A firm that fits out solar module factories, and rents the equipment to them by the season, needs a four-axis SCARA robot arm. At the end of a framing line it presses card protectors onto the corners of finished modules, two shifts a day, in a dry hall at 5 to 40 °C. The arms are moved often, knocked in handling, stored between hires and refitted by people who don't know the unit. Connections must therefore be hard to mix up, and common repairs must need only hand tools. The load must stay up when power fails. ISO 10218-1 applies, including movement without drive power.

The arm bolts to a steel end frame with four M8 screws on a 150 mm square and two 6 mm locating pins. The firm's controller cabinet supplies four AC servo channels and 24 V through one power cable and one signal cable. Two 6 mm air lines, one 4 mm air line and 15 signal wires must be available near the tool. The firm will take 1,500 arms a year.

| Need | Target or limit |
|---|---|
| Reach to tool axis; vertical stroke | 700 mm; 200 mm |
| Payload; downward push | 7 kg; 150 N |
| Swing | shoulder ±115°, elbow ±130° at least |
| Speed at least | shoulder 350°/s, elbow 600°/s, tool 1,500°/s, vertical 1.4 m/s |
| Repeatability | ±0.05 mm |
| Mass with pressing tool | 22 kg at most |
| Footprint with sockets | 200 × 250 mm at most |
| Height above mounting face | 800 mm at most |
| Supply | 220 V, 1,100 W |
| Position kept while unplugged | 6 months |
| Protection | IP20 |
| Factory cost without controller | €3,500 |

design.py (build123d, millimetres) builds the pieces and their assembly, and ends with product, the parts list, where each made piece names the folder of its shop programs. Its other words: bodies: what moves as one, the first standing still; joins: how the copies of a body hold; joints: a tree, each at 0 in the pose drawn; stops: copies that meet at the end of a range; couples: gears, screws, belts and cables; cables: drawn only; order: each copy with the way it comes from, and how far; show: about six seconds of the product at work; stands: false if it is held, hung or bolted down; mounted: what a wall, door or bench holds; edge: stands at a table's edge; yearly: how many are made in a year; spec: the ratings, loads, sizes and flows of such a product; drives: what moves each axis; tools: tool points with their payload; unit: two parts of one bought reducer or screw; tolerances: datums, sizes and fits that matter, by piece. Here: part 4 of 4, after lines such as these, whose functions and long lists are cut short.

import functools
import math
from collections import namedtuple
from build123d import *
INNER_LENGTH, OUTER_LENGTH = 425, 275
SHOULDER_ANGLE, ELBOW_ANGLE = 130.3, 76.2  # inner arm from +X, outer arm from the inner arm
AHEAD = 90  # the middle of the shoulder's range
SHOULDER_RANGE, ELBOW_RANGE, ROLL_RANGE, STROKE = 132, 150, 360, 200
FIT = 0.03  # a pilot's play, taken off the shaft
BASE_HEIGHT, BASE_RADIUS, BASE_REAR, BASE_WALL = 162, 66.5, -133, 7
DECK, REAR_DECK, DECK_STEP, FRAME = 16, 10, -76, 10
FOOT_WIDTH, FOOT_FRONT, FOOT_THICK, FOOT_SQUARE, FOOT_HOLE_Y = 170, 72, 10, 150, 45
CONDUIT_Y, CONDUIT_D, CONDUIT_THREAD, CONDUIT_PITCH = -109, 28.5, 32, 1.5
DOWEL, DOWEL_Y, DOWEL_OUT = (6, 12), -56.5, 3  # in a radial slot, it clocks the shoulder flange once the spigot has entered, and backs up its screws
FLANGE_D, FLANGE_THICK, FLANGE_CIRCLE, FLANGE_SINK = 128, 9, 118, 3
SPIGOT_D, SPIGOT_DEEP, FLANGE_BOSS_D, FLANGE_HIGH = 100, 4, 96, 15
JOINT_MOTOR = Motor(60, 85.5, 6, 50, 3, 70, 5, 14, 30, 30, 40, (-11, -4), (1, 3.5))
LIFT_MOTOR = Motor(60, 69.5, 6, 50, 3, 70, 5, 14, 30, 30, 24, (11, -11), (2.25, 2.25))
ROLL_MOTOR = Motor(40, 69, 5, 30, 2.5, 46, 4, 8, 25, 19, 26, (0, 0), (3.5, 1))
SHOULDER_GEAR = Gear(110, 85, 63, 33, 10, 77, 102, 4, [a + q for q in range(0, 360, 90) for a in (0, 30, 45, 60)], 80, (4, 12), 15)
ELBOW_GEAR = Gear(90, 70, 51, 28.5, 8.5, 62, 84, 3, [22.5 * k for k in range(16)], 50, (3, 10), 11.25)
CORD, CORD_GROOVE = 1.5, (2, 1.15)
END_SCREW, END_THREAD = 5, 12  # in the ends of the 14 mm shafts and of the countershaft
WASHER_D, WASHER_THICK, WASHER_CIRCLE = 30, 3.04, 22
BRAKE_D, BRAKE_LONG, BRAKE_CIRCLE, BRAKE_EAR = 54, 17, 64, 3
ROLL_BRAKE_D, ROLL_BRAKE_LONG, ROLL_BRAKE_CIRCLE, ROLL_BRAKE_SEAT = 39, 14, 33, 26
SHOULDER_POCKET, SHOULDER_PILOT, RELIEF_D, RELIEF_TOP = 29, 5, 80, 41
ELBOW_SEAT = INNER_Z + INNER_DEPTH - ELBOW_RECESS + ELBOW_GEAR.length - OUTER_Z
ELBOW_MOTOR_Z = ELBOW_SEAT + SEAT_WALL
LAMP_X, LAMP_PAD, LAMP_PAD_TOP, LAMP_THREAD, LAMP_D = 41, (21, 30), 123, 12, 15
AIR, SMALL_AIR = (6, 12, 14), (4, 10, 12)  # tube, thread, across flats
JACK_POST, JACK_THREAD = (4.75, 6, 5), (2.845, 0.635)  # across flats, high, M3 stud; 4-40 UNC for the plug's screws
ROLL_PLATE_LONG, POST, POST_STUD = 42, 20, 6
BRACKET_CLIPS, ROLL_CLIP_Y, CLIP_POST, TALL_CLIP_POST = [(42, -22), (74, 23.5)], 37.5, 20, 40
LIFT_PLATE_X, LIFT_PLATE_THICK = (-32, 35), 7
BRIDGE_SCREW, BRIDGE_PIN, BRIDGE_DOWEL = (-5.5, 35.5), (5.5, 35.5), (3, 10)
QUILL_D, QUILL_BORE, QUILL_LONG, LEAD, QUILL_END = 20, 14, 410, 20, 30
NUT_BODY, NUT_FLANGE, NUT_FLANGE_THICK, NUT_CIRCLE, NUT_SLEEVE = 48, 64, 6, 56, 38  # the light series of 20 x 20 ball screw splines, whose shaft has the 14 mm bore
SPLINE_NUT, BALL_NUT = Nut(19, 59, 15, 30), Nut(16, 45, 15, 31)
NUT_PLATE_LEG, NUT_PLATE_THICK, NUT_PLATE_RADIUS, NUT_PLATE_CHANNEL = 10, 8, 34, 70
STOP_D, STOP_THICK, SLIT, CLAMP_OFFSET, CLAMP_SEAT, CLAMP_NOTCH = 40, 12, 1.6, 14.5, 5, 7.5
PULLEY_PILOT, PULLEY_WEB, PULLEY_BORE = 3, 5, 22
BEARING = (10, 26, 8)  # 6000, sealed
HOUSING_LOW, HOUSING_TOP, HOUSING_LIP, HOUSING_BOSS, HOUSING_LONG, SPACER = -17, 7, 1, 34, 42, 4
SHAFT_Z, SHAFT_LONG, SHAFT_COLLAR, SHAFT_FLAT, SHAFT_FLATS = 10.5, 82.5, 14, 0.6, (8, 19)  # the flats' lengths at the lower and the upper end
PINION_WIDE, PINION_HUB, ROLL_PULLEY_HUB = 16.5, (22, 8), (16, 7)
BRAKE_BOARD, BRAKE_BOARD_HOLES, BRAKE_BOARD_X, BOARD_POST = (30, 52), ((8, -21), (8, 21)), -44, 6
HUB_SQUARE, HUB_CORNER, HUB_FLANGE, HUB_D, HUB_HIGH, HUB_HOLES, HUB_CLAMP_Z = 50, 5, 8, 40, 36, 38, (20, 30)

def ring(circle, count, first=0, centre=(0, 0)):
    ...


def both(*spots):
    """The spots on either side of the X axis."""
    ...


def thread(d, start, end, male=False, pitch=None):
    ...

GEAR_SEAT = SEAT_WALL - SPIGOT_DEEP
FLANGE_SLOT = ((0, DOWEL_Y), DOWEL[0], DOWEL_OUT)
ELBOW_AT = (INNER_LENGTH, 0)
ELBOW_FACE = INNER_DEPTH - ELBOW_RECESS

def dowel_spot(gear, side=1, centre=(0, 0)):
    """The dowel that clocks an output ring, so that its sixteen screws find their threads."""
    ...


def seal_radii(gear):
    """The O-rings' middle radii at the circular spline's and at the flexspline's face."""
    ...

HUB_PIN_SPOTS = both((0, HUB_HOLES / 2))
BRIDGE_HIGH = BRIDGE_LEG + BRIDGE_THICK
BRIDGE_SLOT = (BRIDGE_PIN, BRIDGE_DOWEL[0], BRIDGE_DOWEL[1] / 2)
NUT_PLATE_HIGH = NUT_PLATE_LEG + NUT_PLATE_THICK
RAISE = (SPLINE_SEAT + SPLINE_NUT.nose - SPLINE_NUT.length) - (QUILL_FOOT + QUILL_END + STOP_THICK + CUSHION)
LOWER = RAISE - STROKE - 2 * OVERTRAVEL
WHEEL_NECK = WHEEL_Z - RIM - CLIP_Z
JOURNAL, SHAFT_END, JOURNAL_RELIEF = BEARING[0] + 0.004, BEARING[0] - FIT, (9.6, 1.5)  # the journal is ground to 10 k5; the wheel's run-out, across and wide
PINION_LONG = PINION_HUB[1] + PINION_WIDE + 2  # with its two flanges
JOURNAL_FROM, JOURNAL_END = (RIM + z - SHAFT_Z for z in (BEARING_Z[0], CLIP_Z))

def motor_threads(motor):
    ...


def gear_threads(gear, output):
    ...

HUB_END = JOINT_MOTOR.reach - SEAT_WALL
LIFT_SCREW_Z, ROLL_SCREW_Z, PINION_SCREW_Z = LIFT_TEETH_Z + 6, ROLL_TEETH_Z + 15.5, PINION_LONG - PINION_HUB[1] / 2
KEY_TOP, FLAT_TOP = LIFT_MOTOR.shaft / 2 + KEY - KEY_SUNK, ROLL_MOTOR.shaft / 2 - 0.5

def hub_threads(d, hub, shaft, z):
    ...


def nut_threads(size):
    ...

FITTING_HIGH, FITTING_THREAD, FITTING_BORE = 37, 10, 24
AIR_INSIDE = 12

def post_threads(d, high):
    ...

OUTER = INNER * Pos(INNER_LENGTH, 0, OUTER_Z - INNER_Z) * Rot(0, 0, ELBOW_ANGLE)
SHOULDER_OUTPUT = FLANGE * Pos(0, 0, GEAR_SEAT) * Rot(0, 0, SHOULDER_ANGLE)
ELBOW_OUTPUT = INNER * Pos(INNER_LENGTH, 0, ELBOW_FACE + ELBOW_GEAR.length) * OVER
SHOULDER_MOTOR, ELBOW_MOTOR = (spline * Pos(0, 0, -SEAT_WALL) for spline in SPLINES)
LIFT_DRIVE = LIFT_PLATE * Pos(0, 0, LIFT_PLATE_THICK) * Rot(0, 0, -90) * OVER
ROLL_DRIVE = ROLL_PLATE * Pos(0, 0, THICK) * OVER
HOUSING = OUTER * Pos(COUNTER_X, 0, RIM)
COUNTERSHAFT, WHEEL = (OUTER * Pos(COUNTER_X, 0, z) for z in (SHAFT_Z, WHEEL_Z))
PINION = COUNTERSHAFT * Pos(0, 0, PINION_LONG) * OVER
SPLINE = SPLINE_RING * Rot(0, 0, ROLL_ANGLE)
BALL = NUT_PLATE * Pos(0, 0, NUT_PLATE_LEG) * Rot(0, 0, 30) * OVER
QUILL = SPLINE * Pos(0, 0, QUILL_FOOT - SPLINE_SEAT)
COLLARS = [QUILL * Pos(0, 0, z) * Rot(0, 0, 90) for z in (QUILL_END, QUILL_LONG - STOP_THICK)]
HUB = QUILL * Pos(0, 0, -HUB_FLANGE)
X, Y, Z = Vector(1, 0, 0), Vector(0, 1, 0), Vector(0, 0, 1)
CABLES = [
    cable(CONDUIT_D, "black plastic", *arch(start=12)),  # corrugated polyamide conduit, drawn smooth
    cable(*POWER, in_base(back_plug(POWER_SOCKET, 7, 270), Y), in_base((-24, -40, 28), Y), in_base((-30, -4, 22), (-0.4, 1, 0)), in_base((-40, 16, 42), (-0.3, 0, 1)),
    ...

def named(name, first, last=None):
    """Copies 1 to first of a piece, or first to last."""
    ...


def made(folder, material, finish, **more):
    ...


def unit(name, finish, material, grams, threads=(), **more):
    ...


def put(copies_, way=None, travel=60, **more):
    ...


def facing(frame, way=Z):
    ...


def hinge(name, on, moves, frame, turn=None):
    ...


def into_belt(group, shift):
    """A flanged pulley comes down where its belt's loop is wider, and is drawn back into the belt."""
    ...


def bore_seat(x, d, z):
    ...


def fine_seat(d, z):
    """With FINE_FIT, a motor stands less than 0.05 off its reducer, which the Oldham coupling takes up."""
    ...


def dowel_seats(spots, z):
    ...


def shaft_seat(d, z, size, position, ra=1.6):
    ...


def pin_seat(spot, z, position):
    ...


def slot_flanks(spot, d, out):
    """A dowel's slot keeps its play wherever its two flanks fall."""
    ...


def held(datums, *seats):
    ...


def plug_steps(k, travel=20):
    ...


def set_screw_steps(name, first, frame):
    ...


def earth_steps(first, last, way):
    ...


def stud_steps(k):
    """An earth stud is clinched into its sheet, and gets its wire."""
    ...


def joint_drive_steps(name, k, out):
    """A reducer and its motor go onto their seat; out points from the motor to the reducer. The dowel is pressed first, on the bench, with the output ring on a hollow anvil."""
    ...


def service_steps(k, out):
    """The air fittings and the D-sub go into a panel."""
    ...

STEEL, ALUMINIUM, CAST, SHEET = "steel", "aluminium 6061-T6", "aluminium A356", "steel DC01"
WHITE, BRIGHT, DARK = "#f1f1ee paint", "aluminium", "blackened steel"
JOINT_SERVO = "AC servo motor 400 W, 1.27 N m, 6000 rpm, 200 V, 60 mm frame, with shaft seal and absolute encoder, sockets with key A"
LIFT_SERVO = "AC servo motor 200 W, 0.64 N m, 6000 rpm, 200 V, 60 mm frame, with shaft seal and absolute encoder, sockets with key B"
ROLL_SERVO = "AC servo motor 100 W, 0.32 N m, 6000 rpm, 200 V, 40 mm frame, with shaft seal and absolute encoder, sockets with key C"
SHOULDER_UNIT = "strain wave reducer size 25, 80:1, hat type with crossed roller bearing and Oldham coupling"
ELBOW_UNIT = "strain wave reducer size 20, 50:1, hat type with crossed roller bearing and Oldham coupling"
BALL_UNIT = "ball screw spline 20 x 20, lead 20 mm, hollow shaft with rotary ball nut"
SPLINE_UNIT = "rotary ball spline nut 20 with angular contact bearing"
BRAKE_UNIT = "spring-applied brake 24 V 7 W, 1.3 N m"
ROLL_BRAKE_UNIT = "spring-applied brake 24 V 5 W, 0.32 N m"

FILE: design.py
STANDARD = {
    "Shoulder stop screw": "ISO4762 M8x16", "Rear panel screw": "ISO7380 M4x8", "Socket screw": "ISO7380 M3x6", "Lid screw": "ISO7380 M3x5",
    "Lid standoff": "STANDOFF M3x8", "Board screw": "ISO7380 M3x6", "Flange screw": "ISO4762 M4x16", "Shoulder spline screw, thread lock": "ISO4762 M4x20",
    "Joint motor screw": "ISO4762 M5x16", "End washer screw, thread lock": "ISO4762 M3x10", "Shaft end screw, thread lock": "ISO4762 M5x12", "Plug screw": "ISO4762 M2x8",
    "Shoulder ring screw, thread lock": "ISO4762 M4x25", "Elbow ring screw, thread lock": "ISO4762 M3x30", "Foot washer": "ISO7089 M8", "Foot screw": "ISO4762 M8x20",
    "Elbow spline screw, thread lock": "ISO4762 M3x20", "Lift motor screw": "ISO4762 M5x14", "Pulley set screw, thread lock": "ISO4026 M4x6", "Brake screw": "ISO4762 M4x12",
    "Roll motor screw": "ISO4762 M4x10", "Roll pulley set screw, thread lock": "ISO4026 M3x4", "Bearing outer ring": "BEARING 6000", "Bearing inner ring": "BEARING 6000",
    "Motor O-ring": f"ORING {JOINT_MOTOR.pilot}x{CORD}", "Plate washer": "ISO7089 M4", "Motor plate screw": "ISO4762 M4x12", "Housing screw": "ISO4762 M4x16",
    "Nut flange screw": "ISO4762 M4x12", "Pulley screw, thread lock": "ISO4762 M4x12", "Nut plate screw": "ISO4762 M4x25", "Nose cap screw": "ISO7380 M3x8", "Bracket screw, thread lock": "ISO7380 M4x12",
    "Earth screw": "ISO7380 M4x8", "Earth nut": "ISO4032 M4", "Cover screw": "ISO7380 M4x10", "User panel screw": "ISO7380 M3x8",
    "Shoulder buffer screw": "ISO4762 M10x25", "Elbow buffer screw": "ISO4762 M8x16", "Stop cap screw": "ISO4762 M3x10", "Clip standoff": "STANDOFF M3x20", "Clip screw, thread lock": "ISO7380 M3x6",
    "Clamp screw": "ISO4762 M4x16", "Tool screw": "ISO4762 M4x12", "Hub set screw, thread lock": "ISO4026 M5x10", "Flange dowel": "ISO2338 6x12",
    "Brake plate screw, thread lock": "ISO4762 M4x30", "Roll brake screw": "ISO4762 M3x20", "Cover top washer": "ISO7089 M3", "Cover top screw": "ISO7380 M3x6",
    "Shoulder ring dowel": "ISO2338 4x12", "Elbow ring dowel": "ISO2338 3x10", "Brake plate dowel": "ISO2338 3x10", "Tool dowel": "ISO2338 4x8", "Earth stud": "STUD M4x12", "Panel standoff": "STANDOFF M3x6",
    **{f"{name} {side} O-ring": f"ORING {2 * radius - CORD:g}x{CORD}" for name, gear in (("Shoulder", SHOULDER_GEAR), ("Elbow", ELBOW_GEAR)) for side, radius in zip(("spline", "output"), seal_radii(gear))},
}
PLATED = ("Shoulder stop screw", "Rear panel screw", "Socket screw", "Lid screw", "Flange screw", "Nose cap screw", "Earth screw", "Cover screw", "Cover top screw", "Clamp screw", "Tool screw",
          "Foot screw", "User panel screw", "Bracket screw, thread lock", "Shoulder buffer screw", "Elbow buffer screw")
O = (0, 0, 0)
CONDUIT_MALE = [thread(CONDUIT_THREAD, O, (0, 0, -FITTING_THREAD), True, CONDUIT_PITCH)]
WAVE_THREADS = [thread(3, (x, y, HUB_END), (x, y, HUB_END - 9)) for x, y in ring(WASHER_CIRCLE, 3, 60)]
SHAFT_THREAD = [thread(END_SCREW, (0, 0, JOINT_MOTOR.reach), (0, 0, JOINT_MOTOR.reach - END_THREAD))]
BACK = -Y

product = {
    "name": "Four-axis SCARA robot arm, 700 mm reach",
    "yearly": 1500,
    "pieces": {
        "Base": made("base", CAST, WHITE),
        "Shoulder flange": made("shoulder_flange", ALUMINIUM, BRIGHT),
        "End washer": made("end_washer", "mild steel S235", DARK),
        "Inner arm": made("inner_arm", CAST, WHITE),
        "Outer arm": made("outer_arm", CAST, WHITE),
        "Arm cover": made("arm_cover", "ABS V0", "#f1f1ee plastic"),
        "Nose cap": made("nose_cap", "ABS V0", "#d4d7da plastic"),
        "Rear panel": made("rear_panel", SHEET, "#59616b paint"),
        "Battery lid": made("battery_lid", SHEET, "#59616b paint"),
        "User panel": made("user_panel", SHEET, WHITE),
        "Harness bracket": made("harness_bracket", SHEET, WHITE),
        "Lift motor plate": made("lift_plate", ALUMINIUM, BRIGHT),
        "Roll motor plate": made("roll_plate", "mild steel S235", "zinc steel"),
        "Roll brake plate": made("brake_plate", ALUMINIUM, BRIGHT),
        "Nut plate": made("nut_plate", ALUMINIUM, BRIGHT),
        "Stop cap": made("stop_cap", ALUMINIUM, BRIGHT),
        "Countershaft housing": made("countershaft_housing", ALUMINIUM, BRIGHT),
        "Bearing spacer": made("bearing_spacer", ALUMINIUM, BRIGHT),
        "Countershaft": made("countershaft", "steel C45", DARK),
        "Countershaft pulley": made("countershaft_pulley", ALUMINIUM, BRIGHT),
        "Spline pulley": made("spline_pulley", ALUMINIUM, BRIGHT),
        "Ball nut pulley": made("ball_nut_pulley", ALUMINIUM, BRIGHT),
        "Stop collar": made("stop_collar", ALUMINIUM, BRIGHT),
        "Tool hub": made("tool_hub", ALUMINIUM, BRIGHT),
        "Tool plate": made("tool_plate", "mild steel S235", "#55585e paint"),
        "Battery board": made("battery_board", "FR4", "green plastic"),
        "Brake board": made("brake_board", "FR4", "green plastic"),
        **{name: {"bought": standard, **({"finish": "zinc steel"} if name in PLATED else {})} for name, standard in STANDARD.items()},
        "Joint motor": unit(JOINT_SERVO, "black paint", "aluminium", 820, motor_threads(JOINT_MOTOR)),
        "Joint motor rotor": unit(JOINT_SERVO, STEEL, STEEL, 290, SHAFT_THREAD),
        "Lift motor": unit(LIFT_SERVO, "black paint", "aluminium", 590, motor_threads(LIFT_MOTOR)),
        "Lift motor rotor": unit(LIFT_SERVO, STEEL, STEEL, 210, SHAFT_THREAD),
        "Roll motor": unit(ROLL_SERVO, "black paint", "aluminium", 320, motor_threads(ROLL_MOTOR)),
        "Roll motor rotor": unit(ROLL_SERVO, STEEL, STEEL, 80),
        "Motor plug": unit("servo motor power plug, 4 pins, 250 V 12 A, key A", "black plastic", "PA6", 7),
        "Lift motor plug": unit("servo motor power plug, 4 pins, 250 V 12 A, key B", "black plastic", "PA6", 7),
        "Roll motor plug": unit("servo motor power plug, 4 pins, 250 V 12 A, key C", "black plastic", "PA6", 7),
        "Encoder plug": unit("servo encoder plug, 7 pins, 30 V 1 A, key A", "black plastic", "PA6", 3),
        "Lift encoder plug": unit("servo encoder plug, 7 pins, 30 V 1 A, key B", "black plastic", "PA6", 3),
        "Roll encoder plug": unit("servo encoder plug, 7 pins, 30 V 1 A, key C", "black plastic", "PA6", 3),
        "Shaft key": unit("parallel key DIN 6885 A 5 x 5 x 22", STEEL, STEEL, 4),
        "Shoulder circular spline": unit(SHOULDER_UNIT, STEEL, STEEL, 500, gear_threads(SHOULDER_GEAR, False)),
        "Shoulder flexspline": unit(SHOULDER_UNIT, DARK, STEEL, 660, gear_threads(SHOULDER_GEAR, True)),
        "Shoulder wave generator": unit(SHOULDER_UNIT, STEEL, STEEL, 180, WAVE_THREADS),
        "Elbow circular spline": unit(ELBOW_UNIT, STEEL, STEEL, 300, gear_threads(ELBOW_GEAR, False)),
        "Elbow flexspline": unit(ELBOW_UNIT, DARK, STEEL, 380, gear_threads(ELBOW_GEAR, True)),
        "Elbow wave generator": unit(ELBOW_UNIT, STEEL, STEEL, 130, WAVE_THREADS),
        "Lift brake": unit(BRAKE_UNIT, "zinc steel", STEEL, 240),
        "Lift brake disc": unit(BRAKE_UNIT, DARK, STEEL, 25),
        "Roll brake": unit(ROLL_BRAKE_UNIT, "zinc steel", STEEL, 95),
        "Roll brake disc": unit(ROLL_BRAKE_UNIT, DARK, STEEL, 12),
        "Plate post, thread lock": unit("hexagon standoff M4 x 20, male and female", "zinc steel", STEEL, 6, post_threads(4, POST)),
        "Shaft spacer": unit("ground spacer ring 10.2 x 14 x 4", STEEL, STEEL, 2.3),
        "Lift motor pulley": unit("flanged timing pulley GT3, 3 mm pitch, 40 teeth, keyed bore 14", BRIGHT, "aluminium", 32, [thread(4, (18, 0, LIFT_SCREW_Z), (KEY_TOP, 0, LIFT_SCREW_Z))]),
        "Roll motor pulley": unit("flanged timing pulley GT3, 3 mm pitch, 18 teeth, bore 8", BRIGHT, "aluminium", 9, hub_threads(3, ROLL_PULLEY_HUB, ROLL_MOTOR.shaft, ROLL_SCREW_Z)),
        "Countershaft pinion": unit("flanged timing pulley GT3, 3 mm pitch, 20 teeth, bore 10", DARK, STEEL, 44, hub_threads(4, PINION_HUB, BEARING[0], PINION_SCREW_Z)),
        "Lift belt": unit("toothed belt GT3, 3 mm pitch, 537 long, 10 wide", "black rubber", "rubber", 13),
        "Roll motor belt": unit("toothed belt GT3, 3 mm pitch, 228 long, 10 wide", "black rubber", "rubber", 6),
        "Spline belt": unit("toothed belt GT3, 3 mm pitch, 327 long, 15 wide", "black rubber", "rubber", 12),
        "Circlip": unit("circlip DIN 472 26 x 1.2", DARK, "spring steel", 2, flexible=True),
        "Lift hub washer": unit("extra large washer ISO 7094 M5", "zinc steel", STEEL, 3.6),
        "Roll hub washer": unit("large washer ISO 7093 M5", "zinc steel", STEEL, 1.5),
        "Quill": unit(BALL_UNIT, STEEL, STEEL, 460),
        "Ball nut": unit(BALL_UNIT, STEEL, STEEL, 250, nut_threads(BALL_NUT)),
        "Ball nut bearing": unit(BALL_UNIT, STEEL, STEEL, 140),
        "Spline nut": unit(SPLINE_UNIT, STEEL, STEEL, 200, nut_threads(SPLINE_NUT)),
        "Spline nut bearing": unit(SPLINE_UNIT, STEEL, STEEL, 130),
        "Quill cushion": unit("self-adhesive urethane washer 21 x 30 x 3", "#d4d7da rubber", "rubber", 1.3),
        "Quill bumper": unit("self-adhesive urethane washer 22 x 30 x 6", "#d4d7da rubber", "rubber", 2.4),
        "Quill plug": unit("blanking plug 14", "white plastic", "LDPE", 0.5, flexible=True),
        "Core plug": unit("blanking plug 32", "white plastic", "LDPE", 2, flexible=True),
        "Elbow plug": unit("blanking plug 66", "white plastic", "LDPE", 6, flexible=True),
        "Shoulder buffer washer": unit("heavy washer DIN 7349 10.5 x 25 x 4", "zinc steel", STEEL, 12.7),
        "Shoulder buffer": unit("urethane sleeve 15.7 x 20 x 10, 90 Shore A", "black rubber", "rubber", 1.4),
        "Elbow buffer": unit("urethane sleeve 12.7 x 17 x 8, 90 Shore A", "black rubber", "rubber", 1),
        "Motor cable clip": unit("cushioned steel P-clip 11, 9 wide", "black rubber", STEEL, 3),
        "Roll cable clip": unit("cushioned steel P-clip 9, 9 wide", "black rubber", STEEL, 2.6),
        "Brake cable clip": unit("cushioned steel P-clip 7, 9 wide", "black rubber", STEEL, 2.2),
        "Tall clip post, thread lock": unit("hexagon standoff M3 x 40, male and female", "zinc steel", STEEL, 8, post_threads(3, TALL_CLIP_POST)),
        "Clip post, thread lock": unit("hexagon standoff M3 x 20, male and female", "zinc steel", STEEL, 4, post_threads(3, CLIP_POST)),
        "Conduit fitting": unit("straight conduit fitting AD 28.5, M32 x 1.5, with strain relief", "black plastic", "PA6", 35, CONDUIT_MALE),
        "Conduit swivel": unit("swivel conduit fitting AD 28.5, M32 x 1.5, with strain relief", "black plastic", "PA6", 45, CONDUIT_MALE),
        "Swivel lock nut": unit("lock nut M32 x 1.5", "black plastic", "PA6", 5, [thread(CONDUIT_THREAD, O, (0, 0, 6), pitch=CONDUIT_PITCH)]),
        "Air fitting": unit("bulkhead push-in union for 6 mm tube, M12 x 1, with dust cap", "#c9d0d6 plastic", "brass", 16, [thread(AIR[1], O, (0, 0, -AIR_INSIDE), True, 1)]),
        "Air coupling": unit("bulkhead bayonet coupling for 6 mm tube, M12 x 1, with dust cap and loose plug", "#c9d0d6 plastic", "brass", 18, [thread(AIR[1], O, (0, 0, -AIR_INSIDE), True, 1)]),
        "Air fitting nut": unit("bulkhead nut M12 x 1", "nickel", "brass", 2, [thread(AIR[1], O, (0, 0, 4), pitch=1)]),
        "Small air fitting": unit("bulkhead push-in union for 4 mm tube, M10 x 1, with dust cap", "#c9d0d6 plastic", "brass", 11, [thread(SMALL_AIR[1], O, (0, 0, -AIR_INSIDE), True, 1)]),
        "Small air fitting nut": unit("bulkhead nut M10 x 1", "nickel", "brass", 1.5, [thread(SMALL_AIR[1], O, (0, 0, 4), pitch=1)]),
        "User D-sub": unit("D-sub socket, 15 pins high density, 30 V 0.5 A, with a keyed plug at its back", "nickel", STEEL, 8),
        "Jack post, thread lock": unit("D-sub jack post 4-40 UNC, 6 high, with M3 x 5 stud", "nickel", "brass", 1,
                                       [thread(3, O, (0, 0, -JACK_POST[2]), True), thread(JACK_THREAD[0], (0, 0, JACK_POST[1]), (0, 0, 1), pitch=JACK_THREAD[1])]),
        "Controller socket": unit("keyed circular flange socket, shell 28, 24 pins, 250 V 13 A, with a keyed plug at its back", "nickel", "aluminium", 65),
        "Signal socket": unit("keyed circular flange socket, shell 24, 26 pins, 60 V 3 A, with a keyed plug at its back", "nickel", "aluminium", 48),
        "Lamp button": unit("lit push button 12 mm, momentary, 24 V 1 A, yellow LED 10 mA, with plug-in base", "#f2dd1a plastic", "PC", 6, [thread(LAMP_THREAD, O, (0, 0, -10), True, 0.75)]),
        "Lamp ring nut": unit("knurled ring nut M12 x 0.75", "black plastic", "PA6", 0.3, [thread(LAMP_THREAD, O, (0, 0, 3), pitch=0.75)]),
        "Button label": unit("self-adhesive label 18 x 16, printed HOLD TOOL UP FIRST", "#f2dd1a plastic", "PC", 0.1),
        "Earth lug": unit("ring terminal M4, 1.5 mm2", "tin", "copper", 0.5),
        "Earth lock washer": unit("serrated lock washer DIN 6798 A 4.3", "zinc steel", "spring steel", 0.2),
        "Panel lock washer": unit("serrated lock washer DIN 6798 A 3.2", "zinc steel", "spring steel", 0.06),
        "Board post": unit("hexagon standoff M3 x 6, male and female", "brass", "brass", 1.5, post_threads(3, BOARD_POST)),
        "Encoder cell": unit("primary lithium cell ER14250, 3.6 V 1.2 Ah, with lead and plug", "#5a3d8a plastic", STEEL, 10),
        "Cell clip": unit("self-adhesive clip for a 14.5 mm cell", "white plastic", "PA6", 1, flexible=True),
    },
    "bodies": {
        "base": ["Base-1"],
        "shoulder rotor": ["Joint motor rotor-1", "Shaft key-1", "Shoulder wave generator-1", "End washer-1", *named("End washer screw, thread lock", 3), "Shaft end screw, thread lock-1"],
        "inner arm": ["Inner arm-1", "Shoulder flexspline-1", "Elbow flexspline-1", "Shoulder output O-ring-1", "Elbow output O-ring-1", *named("Shoulder ring screw, thread lock", 16),
                      *named("Elbow ring screw, thread lock", 16), "Shoulder ring dowel-1", "Elbow ring dowel-1", *named("Core plug", 2), "Elbow plug-1",
                      "Shoulder buffer washer-1", "Shoulder buffer screw-1", "Shoulder buffer-1"],
        "elbow rotor": ["Joint motor rotor-2", "Shaft key-2", "Elbow wave generator-1", "End washer-2", *named("End washer screw, thread lock", 4, 6), "Shaft end screw, thread lock-2"],
        "outer arm": ["Outer arm-1", "Elbow buffer screw-1", "Elbow buffer-1", "Elbow circular spline-1", "Elbow spline O-ring-1", *named("Elbow spline screw, thread lock", 12), "Joint motor-2",
                      "Motor O-ring-2", *named("Joint motor screw", 5, 8), "Motor plug-2", "Encoder plug-2", "Lift motor plug-1", "Lift encoder plug-1", "Roll motor plug-1", "Roll encoder plug-1", *named("Plug screw", 5, 16),
                      "Lift motor plate-1", "Lift motor-1", *named("Lift motor screw", 4), "Lift brake-1", *named("Brake screw", 2), "Lift belt-1",
                      *named("Plate post, thread lock", 4), "Roll brake plate-1", *named("Brake plate dowel", 2), *named("Brake plate screw, thread lock", 2), "Roll brake-1", *named("Roll brake screw", 3),
                      "Roll motor plate-1", "Roll motor-1", *named("Roll motor screw", 4), "Roll motor belt-1", "Spline belt-1",
                      "Countershaft housing-1", *named("Bearing outer ring", 2), "Bearing spacer-1", "Circlip-1", *named("Plate washer", 12), *named("Motor plate screw", 4), *named("Housing screw", 8),
                      "Spline nut bearing-1", "Ball nut bearing-1", *named("Nut flange screw", 12), "Nut plate-1", *named("Nut plate screw", 4), "Stop cap-1", *named("Stop cap screw", 4), "Quill bumper-1",
                      *named("Board post", 2), "Brake board-1", *named("Board screw", 3, 4), "Nose cap-1", *named("Nose cap screw", 3),
                      "Harness bracket-1", *named("Bracket screw, thread lock", 2), "Conduit swivel-1", "Swivel lock nut-1", *named("Panel standoff", 4), *named("Panel lock washer", 4),
                      "Earth stud-2", *named("Earth nut", 3, 4), *named("Earth lug", 2, 4), *named("Earth lock washer", 2, 4), *named("Earth screw", 2),
                      *named("Clip standoff", 2), *named("Tall clip post, thread lock", 2), "Clip post, thread lock-1", "Motor cable clip-1", "Roll cable clip-1", *named("Brake cable clip", 3),
                      *named("Clip screw, thread lock", 5),
                      "Arm cover-1", *named("Cover screw", 4), *named("Cover top washer", 4), *named("Cover top screw", 4), "Lamp button-1", "Lamp ring nut-1", "Button label-1", "User panel-1", *named("User panel screw", 4),
                      "Air fitting-2", "Air coupling-2", *named("Air fitting nut", 3, 4), "Small air fitting-2", "Small air fitting nut-2", "User D-sub-2", *named("Jack post, thread lock", 3, 4)],
        "lift rotor": ["Lift motor rotor-1", "Shaft key-3", "Lift motor pulley-1", "Pulley set screw, thread lock-1", "Lift brake disc-1", "Lift hub washer-1", "Shaft end screw, thread lock-3"],
        "ball nut": ["Ball nut-1", "Ball nut pulley-1", *named("Pulley screw, thread lock", 5, 8)],
        "roll rotor": ["Roll motor rotor-1", "Roll motor pulley-1", *named("Roll pulley set screw, thread lock", 2)],
        "countershaft": ["Countershaft-1", "Countershaft pulley-1", *named("Pulley set screw, thread lock", 2, 5), "Roll brake disc-1", "Shaft spacer-1",
                         "Countershaft pinion-1", "Roll hub washer-1", "Shaft end screw, thread lock-4", *named("Bearing inner ring", 2)],
        "spline nut": ["Spline nut-1", "Spline pulley-1", *named("Pulley screw, thread lock", 4)],
        "quill": ["Quill-1", *named("Stop collar", 2), "Quill cushion-1", "Quill plug-1", "Tool hub-1", *named("Clamp screw", 4), "Hub set screw, thread lock-1",
                  "Tool plate-1", *named("Tool dowel", 2), *named("Tool screw", 4)],
    },
    "joins": [
        *[[standoff, "Battery lid-1", "press"] for standoff in named("Lid standoff", 2)],
        ["Cell clip-1", "Battery lid-1", "glue"], ["Encoder cell-1", "Cell clip-1", "clamp"],
        *[[plug, "Inner arm-1", "press"] for plug in [*named("Core plug", 2), "Elbow plug-1"]], ["Quill plug-1", "Quill-1", "press"],
        *[[ring_, "Countershaft-1", "press"] for ring_ in named("Bearing inner ring", 2)],
        ["Flange dowel-1", "Base-1", "press"], *[[f"{name} ring dowel-1", f"{name} flexspline-1", "press"] for name in ("Shoulder", "Elbow")],
        *[[pin, "Countershaft housing-1", "press"] for pin in named("Brake plate dowel", 2)], *[[pin, "Tool hub-1", "press"] for pin in named("Tool dowel", 2)],
        ["Earth stud-1", "Rear panel-1", "press"], *[[clinched, "Harness bracket-1", "press"] for clinched in [*named("Panel standoff", 4), *named("Clip standoff", 2), "Earth stud-2"]],
        *[[f"{name} buffer-1", f"{name} buffer screw-1", "press"] for name in ("Shoulder", "Elbow")],
        ["Circlip-1", "Countershaft housing-1", "snap"],
        *[[clamp, "Quill-1", "clamp"] for clamp in [*named("Stop collar", 2), "Tool hub-1"]],
        ["Quill cushion-1", "Stop collar-1", "glue"], ["Quill bumper-1", "Stop cap-1", "glue"], ["Button label-1", "Arm cover-1", "glue"],
    ],
    "joints": [  # shoulder and elbow end at the controller's limits, and their buffers stand 1 and 4 degrees beyond;
        # the lift is given from buffer to buffer, 210 mm, and the controller's 200 mm stroke ends 5 short of each
        hinge("shoulder", "base", "inner arm", SHOULDER_OUTPUT * Pos(0, 0, 20), [AHEAD - SHOULDER_RANGE - SHOULDER_ANGLE, AHEAD + SHOULDER_RANGE - SHOULDER_ANGLE]),
        hinge("elbow", "inner arm", "outer arm", ELBOW_OUTPUT * Pos(0, 0, 17), [-ELBOW_RANGE - ELBOW_ANGLE, ELBOW_RANGE - ELBOW_ANGLE]),
        hinge("roll", "outer arm", "spline nut", SPLINE, [-ROLL_RANGE, ROLL_RANGE]),
        {"name": "lift", "type": "slide", "on": "spline nut", "moves": "quill", "at": list(SPLINE.position), "axis": [0, 0, 1], "range": [LOWER, RAISE]},
        hinge("shoulder rotor", "base", "shoulder rotor", SHOULDER_MOTOR),
        hinge("elbow rotor", "outer arm", "elbow rotor", ELBOW_MOTOR),
        hinge("ball nut", "outer arm", "ball nut", BALL),
        hinge("lift rotor", "outer arm", "lift rotor", LIFT_DRIVE),
        hinge("countershaft", "outer arm", "countershaft", HOUSING),
        hinge("roll rotor", "outer arm", "roll rotor", ROLL_DRIVE),
    ],
    "stops": [
        {"joint": "lift", "at": RAISE, "between": ["Quill cushion-1", "Spline nut-1"]},
        {"joint": "lift", "at": LOWER, "between": ["Stop collar-2", "Quill bumper-1"]},
    ],
    "couples": [
        {"follows": "shoulder rotor", "drive": "shoulder", "ratio": -SHOULDER_GEAR.ratio, "between": ["Shoulder wave generator-1", "Shoulder flexspline-1"], "unit": True},
        {"follows": "elbow rotor", "drive": "elbow", "ratio": ELBOW_GEAR.ratio, "between": ["Elbow wave generator-1", "Elbow flexspline-1"], "unit": True},
        # The ball nut also turns once with each turn of the roll axis, which keeps the quill at its height
        {"follows": "ball nut", "drive": "lift", "ratio": -360 / LEAD, "between": ["Ball nut-1", "Quill-1"], "unit": True},
        {"follows": "lift rotor", "drive": "ball nut", "between": ["Lift motor pulley-1", "Ball nut pulley-1"], "belt": "Lift belt-1"},
        {"follows": "countershaft", "drive": "roll", "between": ["Countershaft pinion-1", "Spline pulley-1"], "belt": "Spline belt-1"},
        {"follows": "roll rotor", "drive": "countershaft", "between": ["Roll motor pulley-1", "Countershaft pulley-1"], "belt": "Roll motor belt-1"},
    ],
    "drives": [
        {"joint": "shoulder", "by": ["Joint motor-1", "Joint motor rotor-1"], "rated": 63, "peak": 137, "speed": 420},
        {"joint": "elbow", "by": ["Joint motor-2", "Joint motor rotor-2"], "rated": 25, "peak": 56, "speed": 720},
        {"joint": "lift", "by": ["Lift motor-1", "Lift motor rotor-1"], "rated": 210, "peak": 600, "speed": 1600, "brake": True, "with": "roll"},
        {"joint": "roll", "by": ["Roll motor-1", "Roll motor rotor-1"], "rated": 3.6, "peak": 8, "speed": 2000, "brake": True},
    ],
    "tools": [{"on": "Quill-1", "at": list(QUILL.position), "payload_kg": 7}],
    "cables": CABLES,
    "order": [
        put("Base-1"), put(named("Foot washer", 4), Z, 30), put(named("Foot screw", 4), Z, 40),
        put(named("Shoulder stop screw", 2), Z), put("Flange dowel-1", Z, 20),
        {"group": "shoulder drive", "steps": [put("Shoulder flange-1"), *joint_drive_steps("Shoulder", 1, Z)]},
        put("@shoulder drive", Z, 130), put(named("Flange screw", 6), Z), put("Shoulder output O-ring-1", Z),
        {"group": "inner arm", "steps": [put("Inner arm-1"), put(named("Core plug", 2), -Z, 30), put("Elbow output O-ring-1", Z, 30),
                                         *[put(f"Shoulder buffer{name}-1", -Z, 30) for name in (" washer", " screw", "")]]},
        put("@inner arm", Z), put(named("Shoulder ring screw, thread lock", 16), Z),
        {"group": "outer arm", "steps": [
            put("Outer arm-1"), put("Elbow buffer screw-1", -Z, 30), put("Elbow buffer-1", -Z, 30), *joint_drive_steps("Elbow", 2, -Z),
            put(["Spline nut bearing-1", "Spline nut-1"], Z, 110), put(named("Nut flange screw", 6), Z, 80),
            put("Spline pulley-1", Z), put(named("Pulley screw, thread lock", 4), Z),
            put("Nose cap-1", -Z), put(named("Nose cap screw", 3), -Z),
            put("Spline belt-1", Z),
            {"group": "lift drive", "steps": [
                put("Lift motor plate-1"),
                {"group": "lift motor", "steps": [put(["Lift motor-1", "Lift motor rotor-1"]), put("Shaft key-3", facing(LIFT_DRIVE, X), 15),
                                                  put("Lift motor pulley-1", -Z, 40), put("Pulley set screw, thread lock-1", facing(LIFT_DRIVE, X), 50)]},
                put("@lift motor", Z), put(named("Lift motor screw", 4), Z, 90),
                put("Lift belt-1", in_place="opened"),  # the endless belt is spread over the pulley's flange
                put(["Lift brake-1", "Lift brake disc-1"], -Z, 30), put(named("Brake screw", 2), -Z, 40), put("Lift hub washer-1", -Z, 30), put("Shaft end screw, thread lock-3", -Z, 30)]},
            put("@lift drive", Z),
            {"group": "countershaft", "steps": [
                put("Countershaft housing-1"), put(["Bearing outer ring-1", "Bearing inner ring-1"], Z, 30), put(["Bearing spacer-1", "Shaft spacer-1"], Z, 30),
                put(["Bearing outer ring-2", "Bearing inner ring-2"], Z, 30), put("Circlip-1", Z, 20), put(named("Brake plate dowel", 2), Z, 20),
                {"group": "pinion", "steps": [put("Countershaft-1"), put("Countershaft pinion-1", -Z, 40), *set_screw_steps("Pulley", 4, PINION)]},
                put("@pinion", -Z, 80), put("Countershaft pulley-1", Z, 50), *set_screw_steps("Pulley", 2, WHEEL)]},
            into_belt("@countershaft", 11), put(named("Plate washer", 9, 12), Z, 30), put(named("Housing screw", 5, 8), Z, 30),
            {"group": "ball nut", "steps": [
                put("Nut plate-1"), put(["Ball nut bearing-1", "Ball nut-1", "Quill-1"], -Z, 330), put(named("Nut flange screw", 7, 12), -Z, 40),
                put("Ball nut pulley-1", -Z, 250), put(named("Pulley screw, thread lock", 5, 8), -Z, 30),
                put("Stop cap-1", Z, 180), put(named("Stop cap screw", 4), Z, 40), put("Quill bumper-1", Z, 150),
                put(named("Board post", 2), Z, 20), put("Brake board-1", Z, 30), put(named("Board screw", 3, 4), Z, 20)]},
            put("@ball nut", Z, 260), put(named("Nut plate screw", 4), Z, 50),
            put(named("Plate washer", 4), Z, 90), put(named("Housing screw", 4), Z, 90), put("Roll motor belt-1", Z, 40), put(named("Plate post, thread lock", 4), Z, 30),
            put("Roll brake plate-1", Z, 30), put(named("Brake plate screw, thread lock", 2), Z, 40), put(["Roll brake-1", "Roll brake disc-1"], Z, 30), put(named("Roll brake screw", 3), Z, 30),
            put("Roll hub washer-1", Z, 20), put("Shaft end screw, thread lock-4", Z, 30),
            {"group": "roll drive", "steps": [
                put("Roll motor plate-1"), put(["Roll motor-1", "Roll motor rotor-1"], Z, 40), put(named("Roll motor screw", 4), Z, 90),
                put("Roll motor pulley-1", -Z, 40), *set_screw_steps("Roll pulley", 1, ROLL_DRIVE)]},
            into_belt("@roll drive", 8), put(named("Plate washer", 5, 8), Z, 30), put(named("Motor plate screw", 4), Z, 30),
            put([*named("Tall clip post, thread lock", 2), "Clip post, thread lock-1"], Z, 30)]},
        put("@outer arm", Z, 80), put(named("Elbow ring screw, thread lock", 16), -Z, 70), put("Elbow plug-1", -Z, 20),
        {"group": "harness bracket", "steps": [
            put("Harness bracket-1"), put(named("Panel standoff", 4), -Z, 20), put(named("Clip standoff", 2), Z, 30), *stud_steps(2),
            put("Conduit swivel-1", Z, 30), put("Swivel lock nut-1", -Z, 30), put("Lamp button-1", Z, 30), put("Lamp ring nut-1", -Z, 30),
            {"group": "user panel", "steps": [put("User panel-1"), *service_steps(2, Z)]}, put("@user panel", Z, 30), put(named("Panel lock washer", 4), Z, 30), put(named("User panel screw", 4), Z, 30),
            put(["Motor cable clip-1", "Brake cable clip-1"], -Z, 20), put(named("Clip screw, thread lock", 2), -Z, 20)]},
        put("@harness bracket", Z, 110), put(named("Bracket screw, thread lock", 2), facing(OUTER, -X), 30), put("Conduit fitting-1", Z),
        *plug_steps(1, 110), *plug_steps(2), *plug_steps(3), *plug_steps(4), *earth_steps(3, 4, Z), *earth_steps(5, 7, BACK),
        put(["Roll cable clip-1", *named("Brake cable clip", 2, 3)], Z, 40), put(named("Clip screw, thread lock", 3, 5), Z, 20),

        {"group": "rear panel", "steps": [
            put("Rear panel-1"), *stud_steps(1),
            *service_steps(1, BACK), put(["Controller socket-1", "Signal socket-1"], BACK, 40), put(named("Socket screw", 8), BACK, 30)]},
        put("@rear panel", BACK), put(named("Rear panel screw", 4), BACK, 20),
        {"group": "battery", "steps": [
            put("Battery lid-1"), put(named("Lid standoff", 2), BACK, 20), put("Battery board-1", -BACK, 20), put(named("Board screw", 2), -BACK, 20),
            put("Cell clip-1", -BACK, 20), put("Encoder cell-1", -BACK, 30)]},
        put("@battery", BACK), put(named("Lid screw", 2), BACK, 20),
        put("Arm cover-1", Z, 200), put(named("Cover screw", 4), Z, 130), put(named("Cover top washer", 4), Z, 50), put(named("Cover top screw", 4), Z, 50), put("Button label-1", Z, 20),
        put("Quill cushion-1", -Z), put("Stop collar-1", -Z), put("Stop collar-2", Z, 30), put("Quill plug-1", Z, 20),
        put(named("Clamp screw", 2), facing(COLLARS[0], Y), 30),
        {"group": "tool", "steps": [put("Tool hub-1"), put(named("Tool dowel", 2), -Z, 20), put("Tool plate-1", -Z, 20), put(named("Tool screw", 4), Z, 50)]},
        put("@tool", -Z, 32), put("Hub set screw, thread lock-1", facing(HUB, -X), 30), put(named("Clamp screw", 3, 4), facing(HUB, Y), 30),
    ],
    "show": [
        {"move": {"lift": -25}, "seconds": 0.5},
        {"move": {"lift": 80}, "seconds": 0.7},
        {"move": {"shoulder": -81, "elbow": -152, "roll": 323}, "seconds": 1.6},
        {"move": {"lift": -25}, "seconds": 0.7},
        {"move": {"lift": 80}, "seconds": 0.7},
        {"move": {"shoulder": 0, "elbow": 0, "roll": 0}, "seconds": 1.6},
        {"move": {"lift": 0}, "seconds": 0.6},
    ],
    "tolerances": {
        "Base": held([(0, FOOT_FRONT - 20, 0), (SPIGOT_D / 2, 0, BASE_HEIGHT - DECK / 2)], bore_seat(0, SPIGOT_D, BASE_HEIGHT - DECK / 2), pin_seat((0, DOWEL_Y), BASE_HEIGHT - 3, 0.1)),
        "Shoulder flange": held([(0, FLANGE_CIRCLE / 2, 0), (SHOULDER_GEAR.spline / 2, 0, GEAR_SEAT + 1)], fine_seat(SHOULDER_GEAR.spline, GEAR_SEAT + 1), fine_seat(JOINT_MOTOR.pilot, 0),
                                shaft_seat(SPIGOT_D - FIT, -SPIGOT_DEEP / 2, "h6", 0.1), *slot_flanks(*FLANGE_SLOT)),
        "Inner arm": held([(0, RELIEF_D / 2 + 4, SHOULDER_POCKET), (SHOULDER_GEAR.outside / 2, 0, SHOULDER_POCKET - 2)],
                          bore_seat(0, SHOULDER_GEAR.outside, SHOULDER_POCKET - 2), bore_seat(INNER_LENGTH, ELBOW_GEAR.outside, ELBOW_FACE + 1),
                          pin_seat(dowel_spot(SHOULDER_GEAR), SHOULDER_POCKET + 2, 0.08), pin_seat(dowel_spot(ELBOW_GEAR, -1, ELBOW_AT), ELBOW_FACE - 2, 0.08)),
        "Outer arm": held([(0, JOINT_MOTOR.pilot / 2 + 2, ELBOW_SEAT), (ELBOW_GEAR.spline / 2, 0, ELBOW_SEAT - 2)],
                          fine_seat(ELBOW_GEAR.spline, ELBOW_SEAT - 2), fine_seat(JOINT_MOTOR.pilot, ELBOW_MOTOR_Z - 4), bore_seat(OUTER_LENGTH, NUT_BODY, 0)),
        "Countershaft housing": held([(0, HOUSING_BOSS, 0), (BEARING[1] / 2, 0, 0)], bore_seat(0, BEARING[1], 0), *[pin_seat(spot, HOUSING_TOP / 2, 0.08) for spot in both(BRIDGE_PIN)]),
        "Roll brake plate": held([(0, BRIDGE_PIN[1], 0), (ROLL_BRAKE_SEAT / 2, 0, BRIDGE_HIGH - 2)],
                                 bore_seat(0, ROLL_BRAKE_SEAT, BRIDGE_HIGH - 2), pin_seat(both(BRIDGE_PIN)[1], 2, 0.08), *slot_flanks(*BRIDGE_SLOT)),
        "Countershaft": held([(SHAFT_COLLAR / 2 - 1, 0, JOURNAL_FROM), (JOURNAL / 2, 0, JOURNAL_FROM + 5)], shaft_seat(JOURNAL, JOURNAL_FROM + 5, "js5", 0.02, 0.4),
                             *[shaft_seat(SHAFT_END, z, "js7", 0.08) for z in (PINION_LONG / 2, JOURNAL_END + 5)]),
        "Countershaft pulley": held([(SHAFT_COLLAR / 2 - 1, 0, -WHEEL_NECK), (BEARING[0] / 2, 0, 2)], bore_seat(0, BEARING[0], 2)),
        **{name: held([(0, NUT_SLEEVE / 2 - 2, PULLEY_PILOT), (NUT_SLEEVE / 2, 0, 2)], bore_seat(0, NUT_SLEEVE, 2)) for name in ("Spline pulley", "Ball nut pulley")},
        "Nut plate": held([(NUT_PLATE_RADIUS - 4, 0, NUT_PLATE_LEG), (NUT_BODY / 2, 0, NUT_PLATE_HIGH - 3)], bore_seat(0, NUT_BODY, NUT_PLATE_HIGH - 3)),
        "Stop cap": held([(NUT_PLATE_RADIUS - 4, 0, 0), (NUT_BODY / 2, 0, 2)], bore_seat(0, NUT_BODY, 2)),
        "Stop collar": held([(-STOP_D / 2 + 4, 0, 0), (-QUILL_D / 2, 0, STOP_THICK / 2)], bore_seat(0, -QUILL_D, STOP_THICK / 2)),
        "Lift motor plate": held([(0, BRAKE_CIRCLE / 2, LIFT_PLATE_THICK), (LIFT_MOTOR.pilot / 2, 0, 3)], bore_seat(0, LIFT_MOTOR.pilot, 3)),
        "Tool hub": held([(HUB_HOLES / 2, 0, 0), (-QUILL_D / 2, 0, HUB_HIGH - 3)], bore_seat(0, -QUILL_D, HUB_HIGH - 3), *dowel_seats(HUB_PIN_SPOTS, 2)),
        "Tool plate": held([(-HUB_HOLES / 2, 0, 0), (*HUB_PIN_SPOTS[0], -2)], *dowel_seats(HUB_PIN_SPOTS, -2)),
    },
    "stands": False,
    "mounted": ["Base-1", *named("Foot screw", 4)],
    "edge": [0, 1, FOOT_FRONT + 10],
    "spec": {
        "grams": 19700,
        "volts": 220, "watts": 1100, "ip": 20,
        "loads": [{"on": "Tool hub-1", "newtons": 150, "way": [0, 0, 1]}],  # the rated push
    },
}
